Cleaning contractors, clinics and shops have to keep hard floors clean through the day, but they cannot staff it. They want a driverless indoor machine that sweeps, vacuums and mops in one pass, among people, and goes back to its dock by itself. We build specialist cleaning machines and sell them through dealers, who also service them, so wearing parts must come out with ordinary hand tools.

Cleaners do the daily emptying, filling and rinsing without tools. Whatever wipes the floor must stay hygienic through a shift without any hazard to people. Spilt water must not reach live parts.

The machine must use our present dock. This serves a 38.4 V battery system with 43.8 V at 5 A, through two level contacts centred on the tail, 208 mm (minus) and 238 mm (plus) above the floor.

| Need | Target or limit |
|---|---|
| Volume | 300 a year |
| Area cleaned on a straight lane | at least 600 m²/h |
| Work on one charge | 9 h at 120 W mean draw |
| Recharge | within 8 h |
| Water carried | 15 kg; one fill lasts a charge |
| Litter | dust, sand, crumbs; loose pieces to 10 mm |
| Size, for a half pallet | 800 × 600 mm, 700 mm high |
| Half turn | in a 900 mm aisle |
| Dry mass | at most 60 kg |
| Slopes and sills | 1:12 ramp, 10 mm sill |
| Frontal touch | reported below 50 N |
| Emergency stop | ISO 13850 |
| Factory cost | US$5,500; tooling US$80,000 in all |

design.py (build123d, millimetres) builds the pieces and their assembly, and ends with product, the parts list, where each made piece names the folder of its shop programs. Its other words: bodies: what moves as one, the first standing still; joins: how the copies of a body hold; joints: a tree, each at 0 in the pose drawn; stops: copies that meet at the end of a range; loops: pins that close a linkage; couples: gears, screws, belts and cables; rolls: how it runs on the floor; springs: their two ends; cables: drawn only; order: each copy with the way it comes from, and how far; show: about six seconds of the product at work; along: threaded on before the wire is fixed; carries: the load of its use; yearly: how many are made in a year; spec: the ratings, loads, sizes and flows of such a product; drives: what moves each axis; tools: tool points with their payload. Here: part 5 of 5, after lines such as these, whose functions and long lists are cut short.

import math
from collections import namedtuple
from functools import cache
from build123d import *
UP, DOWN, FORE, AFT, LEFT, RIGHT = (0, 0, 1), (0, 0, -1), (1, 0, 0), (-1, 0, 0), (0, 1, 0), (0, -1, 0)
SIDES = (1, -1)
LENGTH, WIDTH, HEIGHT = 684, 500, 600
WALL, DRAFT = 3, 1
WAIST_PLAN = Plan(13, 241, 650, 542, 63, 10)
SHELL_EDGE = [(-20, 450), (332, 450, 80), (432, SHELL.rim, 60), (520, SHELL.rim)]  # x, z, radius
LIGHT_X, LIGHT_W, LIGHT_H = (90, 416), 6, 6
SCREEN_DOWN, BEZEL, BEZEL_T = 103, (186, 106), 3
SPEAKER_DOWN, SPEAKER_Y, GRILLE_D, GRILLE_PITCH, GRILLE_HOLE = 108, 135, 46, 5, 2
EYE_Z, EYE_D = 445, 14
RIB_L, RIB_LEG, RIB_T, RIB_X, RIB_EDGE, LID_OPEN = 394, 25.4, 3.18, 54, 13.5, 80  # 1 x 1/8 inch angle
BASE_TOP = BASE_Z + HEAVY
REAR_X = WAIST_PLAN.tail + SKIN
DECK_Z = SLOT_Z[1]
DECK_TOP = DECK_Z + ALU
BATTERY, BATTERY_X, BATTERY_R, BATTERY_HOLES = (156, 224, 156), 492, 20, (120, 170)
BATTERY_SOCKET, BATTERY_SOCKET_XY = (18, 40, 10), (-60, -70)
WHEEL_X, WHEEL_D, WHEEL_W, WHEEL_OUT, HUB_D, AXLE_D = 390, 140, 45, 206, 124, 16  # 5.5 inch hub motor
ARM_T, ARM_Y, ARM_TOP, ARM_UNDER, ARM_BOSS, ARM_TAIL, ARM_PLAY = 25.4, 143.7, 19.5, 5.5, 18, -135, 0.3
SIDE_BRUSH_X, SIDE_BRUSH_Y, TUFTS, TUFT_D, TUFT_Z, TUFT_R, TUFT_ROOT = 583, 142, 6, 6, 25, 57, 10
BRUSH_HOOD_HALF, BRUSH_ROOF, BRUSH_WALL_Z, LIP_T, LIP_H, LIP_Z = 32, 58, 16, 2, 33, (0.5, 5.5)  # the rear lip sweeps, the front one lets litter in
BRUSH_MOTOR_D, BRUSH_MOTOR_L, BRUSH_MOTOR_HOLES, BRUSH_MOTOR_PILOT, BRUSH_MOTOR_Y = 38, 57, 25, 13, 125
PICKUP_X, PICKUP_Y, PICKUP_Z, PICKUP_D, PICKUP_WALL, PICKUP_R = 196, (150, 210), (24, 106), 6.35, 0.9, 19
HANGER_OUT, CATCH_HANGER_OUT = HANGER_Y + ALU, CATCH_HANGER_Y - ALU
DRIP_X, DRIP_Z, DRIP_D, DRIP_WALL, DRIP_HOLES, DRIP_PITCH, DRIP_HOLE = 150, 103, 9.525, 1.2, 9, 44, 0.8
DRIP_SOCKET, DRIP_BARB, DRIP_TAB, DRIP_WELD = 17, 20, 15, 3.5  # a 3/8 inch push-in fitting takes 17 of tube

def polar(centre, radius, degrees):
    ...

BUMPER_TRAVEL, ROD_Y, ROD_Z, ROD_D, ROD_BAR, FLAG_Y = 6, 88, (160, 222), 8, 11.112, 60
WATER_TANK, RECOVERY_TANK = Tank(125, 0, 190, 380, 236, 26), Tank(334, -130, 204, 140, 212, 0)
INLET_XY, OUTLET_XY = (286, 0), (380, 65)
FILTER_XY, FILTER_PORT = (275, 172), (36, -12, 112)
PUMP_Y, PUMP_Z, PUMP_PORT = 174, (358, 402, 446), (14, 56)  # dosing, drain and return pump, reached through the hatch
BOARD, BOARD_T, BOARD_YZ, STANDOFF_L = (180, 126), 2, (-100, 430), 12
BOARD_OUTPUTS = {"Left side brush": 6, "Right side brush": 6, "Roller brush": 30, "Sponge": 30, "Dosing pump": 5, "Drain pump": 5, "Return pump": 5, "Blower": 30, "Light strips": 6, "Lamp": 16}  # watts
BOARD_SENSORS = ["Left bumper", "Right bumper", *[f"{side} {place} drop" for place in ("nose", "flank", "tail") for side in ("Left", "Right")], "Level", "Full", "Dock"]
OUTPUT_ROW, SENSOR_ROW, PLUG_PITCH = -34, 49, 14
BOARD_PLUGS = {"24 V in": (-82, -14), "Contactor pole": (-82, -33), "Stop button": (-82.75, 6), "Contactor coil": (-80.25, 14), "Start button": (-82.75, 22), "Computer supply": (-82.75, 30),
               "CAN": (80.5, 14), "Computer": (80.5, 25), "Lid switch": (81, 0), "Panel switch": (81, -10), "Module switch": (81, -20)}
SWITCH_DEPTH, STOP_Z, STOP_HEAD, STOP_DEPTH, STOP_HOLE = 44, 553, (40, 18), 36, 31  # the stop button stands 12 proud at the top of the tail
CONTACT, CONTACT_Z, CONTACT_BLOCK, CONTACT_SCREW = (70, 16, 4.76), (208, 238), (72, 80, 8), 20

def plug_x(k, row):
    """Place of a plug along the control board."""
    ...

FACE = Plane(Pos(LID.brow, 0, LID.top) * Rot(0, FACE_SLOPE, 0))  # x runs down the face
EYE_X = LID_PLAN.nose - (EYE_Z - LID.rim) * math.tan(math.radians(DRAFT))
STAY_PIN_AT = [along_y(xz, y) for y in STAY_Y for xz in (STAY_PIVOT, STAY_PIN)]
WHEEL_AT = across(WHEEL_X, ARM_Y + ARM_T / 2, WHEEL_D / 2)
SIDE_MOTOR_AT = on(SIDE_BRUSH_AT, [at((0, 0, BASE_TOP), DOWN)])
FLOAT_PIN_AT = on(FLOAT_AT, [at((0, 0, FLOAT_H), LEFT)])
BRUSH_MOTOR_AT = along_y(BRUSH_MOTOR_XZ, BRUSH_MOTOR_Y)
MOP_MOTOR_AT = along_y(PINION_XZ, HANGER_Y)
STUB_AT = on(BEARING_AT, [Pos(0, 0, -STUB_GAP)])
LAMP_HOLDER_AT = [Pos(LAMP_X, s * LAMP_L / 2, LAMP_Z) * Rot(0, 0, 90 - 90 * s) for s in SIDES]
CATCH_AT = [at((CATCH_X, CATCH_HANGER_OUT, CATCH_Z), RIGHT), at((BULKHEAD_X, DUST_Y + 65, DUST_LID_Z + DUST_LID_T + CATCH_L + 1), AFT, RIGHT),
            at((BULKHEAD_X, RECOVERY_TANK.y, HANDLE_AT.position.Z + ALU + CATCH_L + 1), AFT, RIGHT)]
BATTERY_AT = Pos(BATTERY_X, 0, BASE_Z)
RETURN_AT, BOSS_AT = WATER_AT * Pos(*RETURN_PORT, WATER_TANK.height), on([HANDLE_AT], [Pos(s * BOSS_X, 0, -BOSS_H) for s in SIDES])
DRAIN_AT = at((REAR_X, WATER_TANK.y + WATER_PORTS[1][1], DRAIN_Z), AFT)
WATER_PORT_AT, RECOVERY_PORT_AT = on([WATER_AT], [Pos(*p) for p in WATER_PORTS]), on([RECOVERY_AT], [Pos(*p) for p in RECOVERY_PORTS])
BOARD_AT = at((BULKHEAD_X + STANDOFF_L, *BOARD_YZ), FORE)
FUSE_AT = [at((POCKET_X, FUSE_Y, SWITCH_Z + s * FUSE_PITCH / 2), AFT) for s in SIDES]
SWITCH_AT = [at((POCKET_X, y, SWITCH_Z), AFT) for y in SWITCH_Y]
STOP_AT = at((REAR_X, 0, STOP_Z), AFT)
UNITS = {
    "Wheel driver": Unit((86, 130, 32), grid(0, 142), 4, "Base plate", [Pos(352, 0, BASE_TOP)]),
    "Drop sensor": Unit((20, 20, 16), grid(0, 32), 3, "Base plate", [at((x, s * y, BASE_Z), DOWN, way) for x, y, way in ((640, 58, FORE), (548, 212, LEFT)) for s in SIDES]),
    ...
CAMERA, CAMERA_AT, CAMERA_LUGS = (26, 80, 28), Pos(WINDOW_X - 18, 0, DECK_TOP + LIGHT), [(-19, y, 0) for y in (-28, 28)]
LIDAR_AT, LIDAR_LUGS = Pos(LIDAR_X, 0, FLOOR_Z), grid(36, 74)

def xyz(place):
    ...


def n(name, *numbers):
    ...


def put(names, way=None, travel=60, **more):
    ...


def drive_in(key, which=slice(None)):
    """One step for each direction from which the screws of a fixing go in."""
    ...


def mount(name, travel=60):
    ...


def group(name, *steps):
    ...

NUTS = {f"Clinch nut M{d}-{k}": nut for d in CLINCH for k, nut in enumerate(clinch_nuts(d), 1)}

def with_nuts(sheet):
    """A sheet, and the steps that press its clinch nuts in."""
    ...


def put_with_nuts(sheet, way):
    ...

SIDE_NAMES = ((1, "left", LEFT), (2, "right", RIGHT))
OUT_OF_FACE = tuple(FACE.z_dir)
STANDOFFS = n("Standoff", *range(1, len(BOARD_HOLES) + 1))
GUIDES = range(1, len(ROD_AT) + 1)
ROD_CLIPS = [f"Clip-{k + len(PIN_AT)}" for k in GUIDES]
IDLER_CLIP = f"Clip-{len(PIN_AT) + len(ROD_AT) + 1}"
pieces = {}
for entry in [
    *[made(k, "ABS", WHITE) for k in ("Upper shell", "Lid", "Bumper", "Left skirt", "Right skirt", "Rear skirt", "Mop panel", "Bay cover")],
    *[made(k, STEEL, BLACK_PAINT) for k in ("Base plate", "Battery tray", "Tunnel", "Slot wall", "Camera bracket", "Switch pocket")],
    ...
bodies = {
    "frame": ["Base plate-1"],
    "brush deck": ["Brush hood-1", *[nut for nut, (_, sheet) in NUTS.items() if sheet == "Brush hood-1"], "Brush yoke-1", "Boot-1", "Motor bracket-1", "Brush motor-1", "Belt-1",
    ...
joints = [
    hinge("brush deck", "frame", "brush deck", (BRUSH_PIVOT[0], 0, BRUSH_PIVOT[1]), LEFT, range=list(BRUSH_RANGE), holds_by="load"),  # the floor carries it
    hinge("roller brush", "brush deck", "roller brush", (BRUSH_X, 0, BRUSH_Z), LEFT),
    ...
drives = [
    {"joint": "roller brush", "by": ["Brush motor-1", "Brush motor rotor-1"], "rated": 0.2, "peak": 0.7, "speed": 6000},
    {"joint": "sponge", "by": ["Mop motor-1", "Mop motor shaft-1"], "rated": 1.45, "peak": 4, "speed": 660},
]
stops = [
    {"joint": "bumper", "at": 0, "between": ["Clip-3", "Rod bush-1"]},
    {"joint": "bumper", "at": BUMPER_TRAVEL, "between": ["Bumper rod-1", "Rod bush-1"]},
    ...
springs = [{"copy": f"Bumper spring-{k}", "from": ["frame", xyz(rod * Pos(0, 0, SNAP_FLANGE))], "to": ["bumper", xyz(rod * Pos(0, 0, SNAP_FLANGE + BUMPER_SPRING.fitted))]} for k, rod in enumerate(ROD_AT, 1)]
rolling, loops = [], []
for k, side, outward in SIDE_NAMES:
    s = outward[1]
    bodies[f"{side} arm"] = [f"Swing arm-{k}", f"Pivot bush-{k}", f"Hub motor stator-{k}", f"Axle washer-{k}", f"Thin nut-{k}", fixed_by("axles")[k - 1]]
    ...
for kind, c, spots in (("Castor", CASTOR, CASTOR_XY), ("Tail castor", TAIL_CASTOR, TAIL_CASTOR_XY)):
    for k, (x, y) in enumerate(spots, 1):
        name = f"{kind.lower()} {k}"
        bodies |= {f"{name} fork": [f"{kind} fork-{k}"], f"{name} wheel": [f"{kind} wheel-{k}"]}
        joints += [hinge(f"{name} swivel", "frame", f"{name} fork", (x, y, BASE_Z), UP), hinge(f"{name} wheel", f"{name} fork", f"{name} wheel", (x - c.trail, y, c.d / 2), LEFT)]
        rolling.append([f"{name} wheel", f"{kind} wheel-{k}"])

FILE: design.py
joins = [
    *[[a, b, "glue"] for a, b in [
        ("Rubbing strip-1", "Bumper-1"), ("Bezel-1", "Lid-1"), ("Display-1", "Bezel-1"), ("Eye camera-1", "Lid-1"), ("Magnet-5", "Lid rib-1"), ("Camera window-1", "Camera bracket-1"),
        ("Light strip-1", "Left waist-1"), ("Light strip-2", "Right waist-1"), ("Boot-1", "Brush hood-1"), ("Brush sleeve-1", "Brush core-1"), ("Sponge-1", "Sponge core-1"),
        ("Duct-1", "Base plate-1"), ("Magnet-6", "Mop hood-1"), *[(piece, "Deck-1") for piece in ("Deck gasket-1", "Deck kerb-1", "Hose collar-1", "Spill pipe-1")],
        ("Dust lid gasket-1", "Dust lid-1"), ("Riser-1", "Dust box-1"), ("Filter spigot-1", "Dust box-1"),
        *[(f"{piece}-{k}", host) for piece, host in (("Lid rib", "Lid-1"), ("Nut strip", "Upper shell-1"), ("Speaker", "Lid-1"), ("Bump stop", "Base plate-1"), ("Brush lip", "Brush hood-1")) for k in (1, 2)],
        *[(magnet, "Mop panel-1") for magnet in n("Magnet", 1, 2, 3, 4, 7)], *[(block, "Bumper-1") for block in n("Bumper block", *GUIDES)],
        *[(f"Skirt bracket-{k}", f"{host} skirt-1") for k, host in enumerate(["Left"] * 3 + ["Right"] * 2 + ["Rear"] * 2, 1)],
        *[(f"Tuft-{k + 1}", f"Side brush hub-{k // TUFTS + 1}") for k in range(2 * TUFTS)]]],
    *[[a, b, "press"] for a, b in [
        ("Pivot bush-1", "Swing arm-1"), ("Pivot bush-2", "Swing arm-2"), ("Pivot pin-1", "Pivot fork-1"), ("Pivot pin-2", "Pivot fork-2"), ("Air filter-1", "Filter spigot-1"), ("Strainer-1", "Pickup tube-1"),
        *zip(n("Drive pin", 1, 2), n("Drive stub", 1, 2)), *zip(n("Insert", 1, 2, 3, 4), ["Left mop plate-1"] * 2 + ["Right mop plate-1"] * 2),
        *zip(n("Bearing inner", 1, 2, 3, 4), ("Drive stub-1", "Idle stub-1", "Drive stub-2", "Idle stub-2")),
        *zip(n("Bearing outer", 1, 2, 3, 4), ("Brush plate-1", "Brush plate-2", "Left mop plate-1", "Right mop plate-1")),
        *zip(n("Wringer bearing outer", 1, 2), ("Left mop plate-1", "Right mop plate-1")), ("Wringer bearing inner-1", "Wringer-1"),
        *[(standoff, "Bulkhead-1") for standoff in STANDOFFS], *[(nut, sheet) for nut, (_, sheet) in NUTS.items()]]],
    *[[fitting, "Drip bar-1", "press"] for fitting in ("Drip elbow-1", "Drip end cap-1")],  # each grips by a toothed collet and seals by an O-ring
    *[[a, b, "snap"] for a, b in [
        ("Tank cap-1", "Water tank-1"), ("Tank cap-2", "Recovery tank-1"), *zip(n("Grommet", 1, 2, 3), ("Deck-1", "Deck-1", "Bulkhead-1")),
        *zip(n("Small grommet", 1, 2, 3, 4), ("Tunnel-1", "Slot floor-1", "Deck-1", "Bulkhead-1")), *[(bush, "Nose frame-1") for bush in n("Rod bush", *GUIDES)],
        *zip([*n("Clip", 1, 2), *ROD_CLIPS, IDLER_CLIP], [*n("Pivot pin", 1, 2), *n("Bumper rod", *GUIDES), "Idler pin-1"])]],
    *[[seal, "Deck-1", "glue"] for seal in n("Port seal", 1, 2)],
    *[[a, b, "weld"] for a, b in [("Pickup tube-1", "Mop hood-1"), ("Mop apron-1", "Mop hood-1"), ("Trough end-1", "Trough-1"), ("Trough end-2", "Trough-1"), ("Drip tab-1", "Drip bar-1")]],  # TIG
    *[[fitting, "Water tank-1", "weld"] for fitting in ("Tank barb-1", "Drain barb-1", "Tank elbow-1")],  # spin welded
    *[[fitting, "Recovery tank-1", "weld"] for fitting in n("Tank plug", 1, 2) + n("Tank boss", 1, 2)],  # spin welded
]


def roller_end(plate, k):
    """An end plate with its bearing and stub: 1 and 2 of the roller brush, 3 and 4 of the sponge."""
    roller, inward = (k + 1) // 2, RIGHT if k % 2 else LEFT
    stub = [group(f"drive stub {roller}", put(f"Drive stub-{roller}"), put(f"Drive pin-{roller}", STUB_AT[0].y_axis.direction, 30))] if k % 2 else []
    return [put(plate), put([f"Bearing inner-{k}", f"Bearing outer-{k}"], inward, 20), *stub, put(f"@drive stub {roller}" if k % 2 else f"Idle stub-{roller}", inward, 40)]


def mop_end(k, side, inward):
    return [*roller_end(f"{side.title()} mop plate-1", k + 2), put([f"Wringer bearing inner-{k}", f"Wringer bearing outer-{k}"], inward, 20), put(n("Insert", 2 * k - 1, 2 * k), UP, 12)]


def float_pivot(k):
    """Hangs an arm of the mop carrier (1, 2) or of the brush yoke (3, 4) on its bracket."""
    out = FLOAT_PIN_AT[k - 1].z_axis.direction
    return [put(f"Float bracket-{k}", -out, 20), put(f"Pivot screw-{k}", out, 15), put(f"Jam nut-{k + len(CATCH_AT) + len(STAY_PIN_AT)}", -out, 10)]


def turn_catch(k, way, nut_path):
    return [put(f"Turn catch-{k}", way), put(f"Wave washer-{k}", way), put(f"Shoulder screw-{k}", way), put(f"Jam nut-{k}", path=nut_path)]


order = [
    *with_nuts("Base plate-1"),
    *put_with_nuts("Pivot fork-1", UP), *put_with_nuts("Pivot fork-2", UP), *drive_in("pivot forks"), put(n("Bump stop", 1, 2), UP),
    group("brush deck", *with_nuts("Brush hood-1"), put("Brush lip-1", AFT), put("Brush lip-2", FORE), put("Boot-1", UP),
          put("Brush bar-2", AFT), *drive_in("rear bar"), put("Brush bar-1", FORE), put("Brush yoke-1", FORE), *drive_in("front bar"), *float_pivot(3), *float_pivot(4),
          put("Motor bracket-1", UP), *drive_in("motor bracket"),
          group("left brush end", *roller_end("Brush plate-1", 1), put("Brush pulley-1", LEFT, 30), *drive_in("pulleys", slice(0, 1))), put("@left brush end", LEFT), *drive_in("brush plate")),
    put("@brush deck", DOWN, 100), *drive_in("float brackets", slice(4, 8)),
    put(["Brush motor-1", "Brush motor rotor-1"], path=[[0, -30, 0], [0, 0, 150]]), *drive_in("brush motor"),
    put("Motor pulley-1", path=[[0, 22, 0], [0, 0, 100]]), *drive_in("pulleys", slice(1, 2)), put("Belt-1", in_place="wound"),  # a closed belt, slipped over both pulleys
    put("Brush cover-1", path=[[0, 0, -5], [0, 130, 0]]), *drive_in("brush covers", slice(0, 2)),
    *[step for k, side, out in SIDE_NAMES for inward in [[-v for v in out]] for step in (
        group(f"{side} drive", put(f"Swing arm-{k}"), put(f"Pivot bush-{k}", out, 30), put([f"Hub motor stator-{k}", f"Hub motor rotor-{k}", f"Tyre-{k}"], out),
              put(f"Axle washer-{k}", inward, 20), put(f"Thin nut-{k}", inward, 20), *drive_in("axles", slice(k - 1, k))),
        put(f"@{side} drive", UP, 150), put(f"Pivot pin-{k}", path=[[0, 40 * out[1], 0], [0, 0, 100]]), put(f"Clip-{k}", AFT, 12))],
    put(n("Wheel spring", 1, 2), UP), put(n("Spring post", 1, 2), UP, 110), *drive_in("spring posts"),
    *[put([f"Side brush motor-{k}", f"Side brush motor shaft-{k}"], UP) for k in (1, 2)], *drive_in("side motors"), *mount("Drop sensor"),
    group("tunnel",
          *with_nuts("Tunnel-1"), put("Small grommet-1", UP, 20), *[put([f"Tail castor {part}-{k}" for part in ("plate", "fork", "wheel")], DOWN) for k in (1, 2)], *drive_in("tail castors"),
          *mount("Tail drop sensor"), *mount("Panel switch"),
          group("lamp", put("Lamp holder-1"), put("UVC lamp-1", RIGHT, 20), put("Lamp holder-2", RIGHT, 20)),
          put("Reflector-1", DOWN, 100), put("@lamp", DOWN, 100), *drive_in("lamp"),
          group("mop drive", put("Drive hanger-1"), put(["Mop motor-1", "Mop motor shaft-1"], RIGHT, 40), *drive_in("mop motor"), put("Gear-2", LEFT, 30), *drive_in("gears", slice(1, 2)),
                put("Drain socket-1", LEFT, 20), put("Thin nut-3", RIGHT, 15), *mount("Module switch")),
          put("@mop drive", path=[[9, 0, 0], [0, 160, 0]]), put("Catch hanger-1", path=[[9, 0, 0], [0, -160, 0]]), *float_pivot(1), *float_pivot(2),
          put(n("Rail", 1, 2), DOWN), *drive_in("drive hanger"), *drive_in("catch hanger"),
          group("drip bar", put("Drip bar-1"), put("Drip tab-1", RIGHT, 30)), put("@drip bar", RIGHT, 460), *drive_in("drip tab"), put("Drip elbow-1", LEFT, 40), put("Drip end cap-1", RIGHT, 40),
          *[step for name in ("Converter", "Contactor", "Terminal block", "Lamp ballast") for step in mount(name)]),
    put("@tunnel", UP, 200), *drive_in("tunnel"), *drive_in("float brackets", slice(0, 4)),
    group("battery", put("Battery tray-1"), put("Battery-1", UP), *drive_in("battery")), put("@battery", DOWN, 200), *drive_in("battery tray"),
    *[put([f"Castor {part}-{k}" for part in ("plate", "fork", "wheel")], DOWN) for k in (1, 2, 3)], *drive_in("castors"),
    *[step for k, side, _ in SIDE_NAMES for step in (
        group(f"{side} side brush", put(f"Side brush hub-{k}"), *[put(f"Tuft-{TUFTS * (k - 1) + j + 1}", (*polar((0, 0), 1, j * 360 / TUFTS), 0), 20) for j in range(TUFTS)]),
        put(f"@{side} side brush", DOWN, 30))], *drive_in("hubs"),
    *mount("Wheel driver"),
    put("Nose frame-1", UP), *drive_in("nose frame"), put(n("Rod bush", *GUIDES), FORE, 30), *mount("Bumper switch"),
    group("slot", *with_nuts("Slot floor-1"), put("Small grommet-2", UP, 20), put("Lidar-1", DOWN), put("Lidar plate-1", UP), *drive_in("lidar"),
          *put_with_nuts("Slot wall-1", UP), *put_with_nuts("Slot wall-2", UP), *drive_in("slot walls")),
    put("@slot", UP, 80), *drive_in("slot floor"), put("Column-1", UP),
    put(n("Deck post", 1, 2), UP), *drive_in("post feet"), put("Duct-1", UP),
    group("deck", *with_nuts("Deck-1"), put([*n("Grommet", 1, 2), "Small grommet-3", "Hose collar-1", "Deck kerb-1"], UP, 30), put(n("Port seal", 1, 2), DOWN, 20),
          *mount("Blower"), *mount("Tank socket"), *mount("Water filter"), put("Deck gasket-1", UP), put(n("Tank guide", 1, 2, 3, 4), UP), *drive_in("tank guides"),
          *put_with_nuts("Camera bracket-1", UP), put("Camera window-1", FORE), put("Depth camera-1", UP), *drive_in("camera")),
    put("@deck", UP, 100), *drive_in("post heads"), *drive_in("deck"), *drive_in("column"), put("Spill pipe-1", UP, 250),
    group("bulkhead", *with_nuts("Bulkhead-1"), put(STANDOFFS, AFT, 20), put(["Grommet-3", "Small grommet-4"], FORE, 20), *mount("Full sensor"), *mount("Lid switch"), *mount("Pump")),
    put("@bulkhead", UP), *drive_in("bulkhead"), put("Control board-1", FORE), *drive_in("board"), *mount("Computer"),
    group("water tank", put("Water tank-1"), put(["Tank barb-1", "Drain barb-1"], DOWN, 20), put(["Tank elbow-1", "Tank cap-1"], UP, 20)),
    put("@water tank", UP), put("Tank strap-1", UP, 260), *drive_in("strap"),
    group("rear panel", *with_nuts("Rear panel-1"),
          group("switches", *with_nuts("Switch pocket-1"), put(["Start button-1", "Main switch-1", *n("Fuse holder", 1, 2)], AFT, 50), put([*n("Switch ring", 1, 2), *n("Holder nut", 1, 2)], FORE, 50)),
          put("@switches", FORE), *drive_in("pocket"), put("Drain coupling-1", AFT, 30), put("Thin nut-4", FORE, 30),
          group("contacts", put("Contact block-1"), put(n("Charging contact", 1, 2), AFT), *drive_in("contacts")), put("@contacts", AFT), *drive_in("contact block"),
          *mount("Dock receiver"), *mount("Level sensor"), put(n("Stay bracket", 1, 2), FORE), *drive_in("stay brackets")),
    put("@rear panel", AFT, 100), *drive_in("rear foot"), *drive_in("rear deck"),
    group("bumper", put("Bumper-1"), put("Rubbing strip-1", FORE, 120), put(n("Bumper block", *GUIDES), AFT), put(n("Bumper rod", *GUIDES), AFT, 18)),
    put(n("Bumper spring", *GUIDES), FORE), put("@bumper", FORE, 140), put(ROD_CLIPS[:2], LEFT, 12), put(ROD_CLIPS[2:], RIGHT, 12),
    *[step for k, side, out in SIDE_NAMES for step in (group(f"{side} waist", put(f"{side.title()} waist-1"), put(f"Light strip-{k}", out)), put(f"@{side} waist", out, 260))],
    *drive_in("waist foot"), *drive_in("waist tail"), *drive_in("waist nose"),
    *[step for name, brackets, out in (("Left", (1, 2, 3), LEFT), ("Right", (4, 5), RIGHT), ("Rear", (6, 7), AFT)) for step in (
        group(f"{name} skirt", put(f"{name} skirt-1"), put(n("Skirt bracket", *brackets), [-v for v in out])), put(f"@{name} skirt", out, 80))], *drive_in("skirts"), *drive_in("tail skirts"),
    group("dust box", put("Dust box-1"), put(["Riser-1", "Filter spigot-1"], UP, 160), put("Dust post-1", UP, 160), *drive_in("dust post"), put("Air filter-1", UP, 160),
          group("dust lid", put("Dust lid-1"), put("Dust lid gasket-1", DOWN)), put("@dust lid", UP), put("Dust lid knob-1", UP, 20)),
    put("@dust box", UP, 300), *turn_catch(2, AFT, [[60, 0, 0]]),
    group("recovery tank", put("Recovery tank-1"), put(n("Tank plug", 1, 2), DOWN, 20), put([*n("Tank boss", 1, 2), "Tank cap-2"], UP, 20), put("Tank handle-1", UP), *drive_in("handle")),
    put("@recovery tank", UP, 320), put("Turn catch-3", AFT, 20), put("Wave washer-3", AFT, 20), put("Shoulder screw-3", AFT, 20), put("Jam nut-3", FORE),
    group("upper shell", put("Upper shell-1"), put(n("Nut strip", 1, 2), [-v for v in OUT_OF_FACE])),
    put("@upper shell", UP, 260), *drive_in("shell tail"), *drive_in("shell nose"), put("Bay cover-1", OUT_OF_FACE), *drive_in("bay cover"),
    put("Stop button-1", AFT, 50), put("Switch ring-3", path=[[34, 0, 0], [0, 0, 60]]),
    *[step for k, side, _ in SIDE_NAMES for step in (
        group(f"{side} rib", put(f"Lid rib-{k}"), put([f"Hinge fixed leaf-{k}", f"Hinge moving leaf-{k}"], DOWN), *drive_in("ribs", slice(2 * k - 2, 2 * k))), put(f"@{side} rib", UP))],
    *drive_in("hinges"), put("Magnet-5", path=[[0, 10, 0], [0, 0, 60]]),
    *[put(names, path=[[0, 20, 0], [0, 0, 80]]) for names in (n("Lid stay", 1, 2), n("Shoulder screw", 4, 5, 6, 7))],
    put(n("Jam nut", 4, 6), path=[[0, -32, 0], [0, 0, 80]]), put(n("Jam nut", 5, 7), path=[[0, -5, 0], [-60, 0, 0], [0, -27, 0], [0, 0, 80]]),
    group("lid", put("Lid-1"), put(n("Speaker", 1, 2), [-v for v in OUT_OF_FACE]), put("Eye camera-1", AFT, 20),
          group("screen", put("Bezel-1"), put("Display-1", [-v for v in OUT_OF_FACE])), put("@screen", OUT_OF_FACE)),
    put("@lid", UP, 200),  # bonded to its ribs in place, so that its gaps come out even
    group("roller brush", put("Brush core-1"), put("Brush sleeve-1", LEFT, 250)), put("@roller brush", RIGHT, 400),
    group("right brush end", *roller_end("Brush plate-2", 2), put("Brush cover-2", RIGHT), *drive_in("brush covers", slice(2, 4))),
    put("@right brush end", path=[[0, -24, 0], [0, 0, -80]]), put(n("Thumb screw", 1, 2), path=[[0, -20.5, 0], [0, 0, -60]]),

    group("mop module",
          *mop_end(1, "left", RIGHT), put("Wringer-1", RIGHT, 20),  # pressed in while the back of its bearing is still uncovered
          put("Idler pin-1", LEFT, 30), put("Idler washer-1", RIGHT, 20), put("Lock nut-1", RIGHT, 20), put("Idler-1", LEFT, 30), put(IDLER_CLIP, AFT, 12),
          put("Gear-1", LEFT, 30), *drive_in("gears", slice(0, 1)), put("Mop cover-1", LEFT, 30), *drive_in("mop covers", slice(0, 2)),
          group("trough", put("Trough-1"), *[put(f"Trough end-{k}", out) for k, _, out in SIDE_NAMES]), put("@trough", RIGHT, 20),
          group("hood", put("Mop hood-1"), put("Mop apron-1", DOWN), put("Pickup tube-1", UP, 70), put("Strainer-1", DOWN, 20), put("Magnet-6", UP)), put("@hood", UP, 80), *drive_in("mop hood", slice(0, 2)),
          group("sponge", put("Sponge core-1"), put("Sponge-1", LEFT, 400)), put("@sponge", RIGHT, 420),
          group("right mop end", *mop_end(2, "right", LEFT), put("Mop cover-2", RIGHT, 30), *drive_in("mop covers", slice(2, 4))), put("@right mop end", RIGHT), *drive_in("mop hood", slice(2, 4))),
    put("@mop module", RIGHT, 500), *turn_catch(1, RIGHT, [[0, 8, 0], [0, 0, -20], [-20, 0, 0], [0, -100, 0]]),
    group("mop panel", put("Mop panel-1"), put(n("Magnet", 1, 2, 3, 4, 7), LEFT)), put("@mop panel", RIGHT),
]


# ---------------------------------------------------------------- cables and hoses
def cable(d, colour, start, moves, end, ends_on="frame"):
    """From terminal to terminal, bent to 3 d. Each move runs to one coordinate, or slants to two; one without a number goes to the end's."""
    corners = [Vector(start)]
    for move in moves.split():
        point = list(corners[-1])
        for word in move.split(","):
            k = "xyz".index(word[0])
            point[k] = float(word[1:] or tuple(end)[k])
        corners.append(Vector(point))
    points = bends(3 * d, "frame", *corners, end)
    return {"d": d, "finish": colour, "through": points[:-3] + [[ends_on, *point[1:]] for point in points[-3:]]}


def bends(radius, body, *corners):
    corners = [Vector(c) for c in corners]
    ways = [(b - a).normalized() for a, b in zip(corners, corners[1:])]
    points = [(corners[0], ways[0])]
    for corner, a, b in zip(corners[1:], ways, ways[1:]):
        reach = radius * math.tan(math.radians(a.get_angle(b)) / 2)
        points += [(corner - a * reach, a), (corner + b * reach, b)]
    points.append((corners[-1], ways[-1]))
    points = [p for p, after in zip(points, points[1:]) if (p[0] - after[0]).length > 0.5] + points[-1:]
    return [[body, [round(v, 2) for v in p], [round(v, 3) for v in way]] for p, way in points]


def port(unit, x=0, y=0, z=None, k=0):
    """A terminal on a bought unit, on its top unless a height is given."""
    return xyz(UNITS[unit].places[k] * Pos(x, y, UNITS[unit].size[2] if z is None else z))


def pump_port(k, side):
    return port("Pump", 0, side * PUMP_PORT[0], PUMP_PORT[1], k)


def plug(name, aside=0):
    rows = ((list(BOARD_OUTPUTS), OUTPUT_ROW), (BOARD_SENSORS, SENSOR_ROW))
    x, y = BOARD_PLUGS.get(name) or next((plug_x(row.index(name), row), y) for row, y in rows if name in row)
    return xyz(BOARD_AT * Pos(x + aside, y, BOARD_T))


def spot(place, x=0, y=0, z=0):
    return xyz(place * Pos(x, y, z))


def battery_pole(y):
    return spot(BATTERY_AT * Pos(BATTERY_SOCKET_XY), 0, y, BATTERY[2] + BATTERY_SOCKET[2])


def on_face(down, y, depth):
    return spot(FACE.location, down, y, -depth)


RED_WIRE, BLACK_WIRE, SIGNAL, HOSE = "#b3261e rubber", "black rubber", "#777b80 rubber", "#dfe8ec rubber"
SERVICE_LOOP = "z270 x402 z165 x376"  # lets the battery down until its plug is in reach

# Rails
#   38.4 V 20 A   battery > 20 A fuse > main switch > distribution block (2.5 mm2); charged from the dock contacts through the 8 A fuse at 43.8 V 5 A;
#                 the battery's BMS keeps the charge port, and so the contacts, dead until the charger is on them
#   38.4 V drive  distribution block > contactor pole 1 > wheel driver > both hub motors (15 A peak in the phases, 8 A from the battery; phases, encoder and brake in one cable);
#                 the driver holds both brakes open with 0.3 A each, so their springs close them whenever this rail drops
#   24 V 20 A     converter > control board (2.5 mm2; 6.5 A at work, 15 A if all motors start or jam at once); every branch has its own fuse on the board
#   24 V drive    control board > contactor pole 2 > ten fuses > the board's ten switches
#   24 V coil     1 A fuse > stop button > start button, or the contactor's own auxiliary contact > coil; the stop button cuts both drive rails,
#                 and they stay off until it is let out and start is pressed; the microcontroller reads the drive rail and clears its outputs when it drops
#   24 V 1 A      2 A fuse > computer
#   5 V 3 A       1 A fuse > regulator on the board > bumper switches, six drop sensors, level and full sensors, dock receiver; 3.3 V from it for the microcontroller
#   5 V USB       computer > lidar, depth camera and, by the head loom, display; the display feeds the loudspeakers and the eye camera
# Each side brush motor (0.25 A), the roller brush and sponge motors and the blower (1.3 A each, 4 A peak), the three pumps, the light strips and the lamp's ballast
# has a fuse, a switch and a two-core cable of its own from the plug of its name. Each sensor has an input; the two bumper switches of a side share one.
# The lid, panel and module switches lie in series and open a second switch in the lamp's lead. The wheel driver hangs on the board by CAN, the board on the computer by a serial link.
# At the board, CAN, serial link, reed switches, sensors, stop circuit, computer's supply and outputs each have a plug series or pin count of their own.
# Leads end in keyed plugs and are tied to the sheets with self-adhesive mounts, and hoses have ear clips; none of these is drawn
cables = [
    cable(9, HOSE, spot(WATER_PORT_AT[0], z=-18), "z170 x346,y z", pump_port(0, 1)),  # water tank to dosing pump
    cable(9, HOSE, pump_port(0, -1), "x346 z185 x y", (DRIP_X, HANGER_OUT + DRIP_BARB, DRIP_Z + 20), "mop carrier"),  # dosing pump to drip bar
    cable(9, HOSE, pump_port(1, 1), "x334 z198 x,y", (PICKUP_X, HANGER_OUT + 11, PICKUP_Z[1] + 20), "mop carrier"),  # drain pump from the trough
    cable(9, HOSE, pump_port(1, -1), "x334 z228 y x", port("Tank socket", z=42)),  # drain pump to recovery tank
    cable(9, HOSE, pump_port(2, 1), "x322 z213 x,y", port("Tank socket", z=42, k=1)),  # return pump from the recovery tank
    cable(9, HOSE, pump_port(2, -1), "x", port("Water filter", *FILTER_PORT)),  # return pump to filter
    cable(9, HOSE, spot(RETURN_AT, 20, 0, 10), "x", port("Water filter", -FILTER_PORT[0], *FILTER_PORT[1:])),  # filter to the top of the water tank, so that no water runs back when it is opened
    cable(14, HOSE, spot(WATER_PORT_AT[1], z=-22), "z", spot(DRAIN_AT, z=-26)),  # water tank to the drain coupling
    cable(4, RED_WIRE, battery_pole(-12), f"{SERVICE_LOOP} z288 x100 z,y", spot(FUSE_AT[0], 3, 0, -42)),  # battery plus to the 20 A fuse
    cable(4, RED_WIRE, spot(FUSE_AT[0], -3, 0, -42), "x104 z204 y z", spot(SWITCH_AT[1], 5, 0, -SWITCH_DEPTH)),  # fuse to main switch
    cable(4, RED_WIRE, spot(SWITCH_AT[1], -5, 0, -SWITCH_DEPTH), "x y", port("Terminal block", -25, -6)),  # main switch to plus rail
    cable(4, BLACK_WIRE, battery_pole(0), f"{SERVICE_LOOP} z288 x y", port("Terminal block", 25, 6)),  # battery minus to minus rail
    cable(4, RED_WIRE, port("Terminal block", 5, -6), "z224 x152 y x", port("Contactor", -12, 14)),  # plus rail to contactor
    cable(4, RED_WIRE, port("Contactor", 12, 14), "z216 y-92 x y", port("Wheel driver", -22, -45)),  # contactor to wheel driver
    cable(4, BLACK_WIRE, port("Terminal block", 15, 6), "z188 y-8 x244 y x", port("Wheel driver", -22, -33)),  # wheel driver to minus rail
    cable(4, RED_WIRE, port("Terminal block", -15, -6), "z204 y x", port("Converter", 14, 30)),  # plus rail to converter
    cable(4, BLACK_WIRE, port("Terminal block", -5, 6), "z200 y x", port("Converter", 24, 30)),  # converter to minus rail
    cable(3, RED_WIRE, (REAR_X + 2.2, -CONTACT_SCREW, CONTACT_Z[1]), "x100 y z", spot(FUSE_AT[1], 3, 0, -42)),  # charging plus to the 8 A fuse
    cable(3, RED_WIRE, battery_pole(12), f"{SERVICE_LOOP} z260 x324 z x100 y", spot(FUSE_AT[1], -3, 0, -42)),  # charge port of the battery to that fuse
    cable(3, BLACK_WIRE, (REAR_X + 2.2, CONTACT_SCREW, CONTACT_Z[0]), "x y40 z188 y", port("Terminal block", -25, 6)),  # charging minus
    cable(7, BLACK_WIRE, plug("24 V in"), "x500 y-28 z288 x380 y x", port("Converter", 24, -22)),  # 24 V from the converter
    cable(7, BLACK_WIRE, plug("Contactor pole"), "x508 z352 y-20 z292 x296 z224 y x", port("Contactor", 0, -14)),  # 24 V drives through the contactor
    cable(4, BLACK_WIRE, plug("Computer supply"), "x488 y-12 x512 z x", port("Computer", -70, 0, 20)),
    cable(2.5, RED_WIRE, plug("Stop button", -1.25), "x484 y-212 z404 x84 y-196 z y", spot(STOP_AT, 5, 0, -STOP_DEPTH)),
    cable(2.5, BLACK_WIRE, plug("Stop button", 1.25), "x488 y-212 z400 x72 y-196 z y", spot(STOP_AT, -5, 0, -STOP_DEPTH)),
    cable(2.5, RED_WIRE, plug("Start button", -1.25), "x484 z468 y-140 z312 x508 y-28 z296 y-56 x112 y z", spot(SWITCH_AT[0], 0, 5, -SWITCH_DEPTH)),
    cable(2.5, BLACK_WIRE, plug("Start button", 1.25), "x492 y-76 z320 x512 y-24 z284 x368 y-104 x104 y z", spot(SWITCH_AT[0], 0, -5, -SWITCH_DEPTH)),
    cable(4, SIGNAL, plug("Contactor coil"), "x508 y-156 z360 y-12 z288 x304 z y", port("Contactor", 20, 0, 23)),  # coil and auxiliary contact
    cable(4, BLACK_WIRE, plug("Left side brush"), "x552 y-4 z240 y z216 x", spot(SIDE_MOTOR_AT[0], z=-78)),
    cable(4, BLACK_WIRE, plug("Right side brush"), "x528 z344 x504 y-32 z236 y z164 x", spot(SIDE_MOTOR_AT[1], z=-78)),
    cable(4, BLACK_WIRE, plug("Roller brush"), "x492 z308 y20 z236 x z", spot(BRUSH_MOTOR_AT, 0, -12, -BRUSH_MOTOR_L), "brush deck"),
    cable(4, BLACK_WIRE, plug("Sponge"), "x492 z312 y24 z236 x140 y60 z140 x z", spot(MOP_MOTOR_AT, z=-98), "mop carrier"),
    cable(3, BLACK_WIRE, plug("Dosing pump"), "x484 z508 x464 y200 x444 y220 z x", port("Pump", 0, 35, 31)),
    cable(3, BLACK_WIRE, plug("Drain pump"), "x484 z512 x464 y208 x y232 z", port("Pump", 0, 35, 31, 1)),
    cable(3, BLACK_WIRE, plug("Return pump"), "x484 z516 x464 y196 x z472 y220 z", port("Pump", 0, 35, 31, 2)),
    cable(4, BLACK_WIRE, plug("Blower"), "x508 z364 y28 z y", port("Blower", 48, 0, 28)),
    cable(3, BLACK_WIRE, plug("Lamp"), "x484 y28 x504 z240 x y", port("Lamp ballast", 0, -28)),
    cable(3, BLACK_WIRE, port("Lamp ballast", 17, 28, 15), "x160 y67 x139.5 z144 y172 x z", spot(LAMP_HOLDER_AT[0], 0, 10, -4)),
    cable(3, BLACK_WIRE, port("Lamp ballast", 17, 20, 15), "x136 z188 y64 z y-164 x", spot(LAMP_HOLDER_AT[1], 0, 10, -4)),
    cable(3, SIGNAL, plug("Module switch"), "x500 y32 z240 x140 y64 z136 y184 x z", port("Module switch"), "mop carrier"),
    cable(3, SIGNAL, plug("Panel switch"), "x500 z312 y8 z244 y-208 x y", port("Panel switch", z=0)),
    cable(3, SIGNAL, plug("Lid switch"), "x488 y32 x468 z520 y188 x436 y z", port("Lid switch")),
    cable(3, BLACK_WIRE, plug("Light strips"), "x484 z528 x464 y208 x z", (LIGHT_X[0] + 6, WAIST_PLAN.half, SHELL_EDGE[0][1] - LIGHT_H / 2)),
    cable(3, BLACK_WIRE, plug("Light strips", 3), "x488 z424 y-208 z404 x z", (LIGHT_X[0] + 6, -WAIST_PLAN.half, SHELL_EDGE[0][1] - LIGHT_H / 2)),
    cable(4, SIGNAL, plug("CAN"), "x496 y24 z228 x z200 y", port("Wheel driver", -2, 0)),
    cable(3, SIGNAL, plug("Computer"), "x516 y,z", port("Computer", -50, 36)),
    cable(3, SIGNAL, plug("Left bumper"), "x504 z428 y32 z244 y x600 z", port("Bumper switch", 2, 0, 0, 1)),
    cable(3, SIGNAL, port("Bumper switch", -2, 0, 0, 1), "x592 z", port("Bumper switch", z=0)),  # on to the lower switch
    cable(3, SIGNAL, plug("Right bumper"), "x496 z424 y12 z244 x568 y x600 z", port("Bumper switch", -2, 0, 0, 3)),
    cable(3, SIGNAL, port("Bumper switch", 2, 0, 0, 3), "x592 z", port("Bumper switch", z=0, k=2)),  # on to the lower switch
    cable(3, SIGNAL, plug("Left nose drop"), "x496 z428 y16 z228 y36 x580 z80 x y", port("Drop sensor", z=0)),
    cable(3, SIGNAL, plug("Right nose drop"), "x484 z320 y-8 x504 z228 y-36 x616 z80 x y", port("Drop sensor", z=0, k=1)),
    cable(3, SIGNAL, plug("Left flank drop"), "x496 z432 y20 z236 x y", port("Drop sensor", z=0, k=2)),
    cable(3, SIGNAL, plug("Right flank drop"), "x484 z388 y8 x504 z236 x y", port("Drop sensor", z=0, k=3)),
    cable(3, SIGNAL, plug("Left tail drop"), "x512 z408 y-16 z288 y4 x308 y124 x y", port("Tail drop sensor", z=0)),
    cable(3, SIGNAL, plug("Right tail drop"), "x492 z316 x512 y-28 z280 x244 z196 y-48 x y", port("Tail drop sensor", z=0, k=1)),
    cable(3, SIGNAL, plug("Level"), "x484 z532 x464 y200 x z312 y", port("Level sensor", 0, -13, 6)),
    cable(3, SIGNAL, plug("Full"), "x500 z424 y-208 z400 x y", port("Full sensor", 0, 13, 7)),
    cable(3, SIGNAL, plug("Dock"), "x516 z404 y-12 x496 z292 x308 y80 x108 y z", port("Dock receiver")),
    cable(4, SIGNAL, port("Computer", -50, -36), "x556 y0 z236 y-32 x z200 y40 z", spot(LIDAR_AT, -16, 28, -20)),  # lidar
    cable(4, SIGNAL, port("Computer", -40, -36), "x564 y z", spot(CAMERA_AT, -CAMERA[0] / 2, 0, 19)),  # depth camera
    *[{"d": 6, "finish": BLACK_WIRE, "through": bends(18, f"{side} arm", spot(WHEEL_AT[k - 1], z=-ARM_T - 12), (WHEEL_X, 100 * s, 70), (WHEEL_X, 100 * s, 110))
       + bends(18, "frame", (WHEEL_X - 4, 72 * s, 160), port("Wheel driver", 8, 40 * s, 160 - BASE_TOP), port("Wheel driver", 8, 40 * s))}
      for k, side, (_, s, _) in SIDE_NAMES],  # hub motors: phases, encoder and brake, in a bow that follows the arm
    {"d": 6, "finish": BLACK_WIRE,  # head loom; it crosses to the lid in a slack bow beside the hinges
     "through": bends(18, "frame", port("Computer", 40, 52.5, 26), (484, 145, 520), (484, 200, 520), (23.5, 200, 520), (23.5, 100, 520), (23.5, 100, 558), (56, 100, 558), (64, 92, 558))
     + bends(18, "lid", (58, -44, 588), (26, -76, 588), (510, -76, 588), on_face(SCREEN_DOWN - 48, -76, 6.5))},
    *[{"d": 2, "finish": colour, "through": bends(6, "lid", *[on_face(SPEAKER_DOWN + aside, s * y, depth) for y, depth in ((84, 7), (96, 7), (110, 14), (SPEAKER_Y - 12, 14))])}
      for s in SIDES for colour, aside in ((RED_WIRE, -2), (BLACK_WIRE, 2))],  # loudspeakers
    {"d": 3, "finish": SIGNAL, "through": bends(9, "lid", on_face(SCREEN_DOWN + 48, 0, 7), on_face(SCREEN_DOWN + 74, 0, 10), (EYE_X - 15, 0, EYE_Z + 9), (EYE_X - WALL - 2.4, 0, EYE_Z + 9))},  # eye camera
]

product = {
    "name": "Floor cleaning robot",
    "yearly": 300,
    "pieces": pieces,
    "bodies": bodies,
    "joins": joins,
    "joints": joints,
    "stops": stops,
    "loops": loops,
    "springs": springs,
    "couples": [
        {"follows": "brush motor", "drive": "roller brush", "between": ["Motor pulley-1", "Brush pulley-1"], "belt": "Belt-1"},
        {"follows": "idler", "drive": "sponge", "ratio": -1, "between": ["Idler-1", "Gear-1"]},
        {"follows": "mop motor", "drive": "idler", "ratio": -1, "between": ["Gear-2", "Idler-1"]},
        {"follows": "wringer", "drive": "sponge", "between": ["Wringer-1", "Sponge-1"], "friction": True},
    ],
    "drives": drives,
    "rolls": {"along": list(FORE), "wheels": rolling},
    "cables": cables,
    "order": order,
    "show": [
        {"move": {"roll": 500, "left side brush": 1440, "right side brush": 1440, "roller brush": 2880, "sponge": 1080}, "seconds": 3, "steady": True},
        {"move": {"bumper": BUMPER_TRAVEL}, "seconds": 0.3},
        {"move": {"bumper": 0, "roll": 350}, "seconds": 1},
        {"move": {"lid": LID_OPEN}, "seconds": 1.2},
        {"move": {"tank catch": 90}, "seconds": 0.4},
        {"move": {"recovery tank": 200}, "seconds": 1},
    ],
    "tools": [{"on": "Water tank-1", "at": [WATER_TANK.x, WATER_TANK.y, DECK_TOP + WATER_TANK.height / 2], "payload_kg": 15}],
    "carries": [{"on": ["Water tank-1"], "newtons": 150}],
    "spec": {"size": [LENGTH, WIDTH, HEIGHT], "grams": 54500, "volts": 38.4, "watts": 120, "run_hours": 9,
             "flows": [{"of": "air", "bar": 0.02, "in": [*INLET_XY, BRUSH_ROOF + 4], "out": [*OUTLET_XY, DECK_Z - 2], "bore": 20},
                       {"of": "water", "bar": 0.5, "in": [DRIP_X, HANGER_OUT + DRIP_BARB, DRIP_Z + 18], "out": [DRIP_X, 0, DRIP_Z - DRIP_D / 2 + 0.5], "bore": 0.7}]},
}
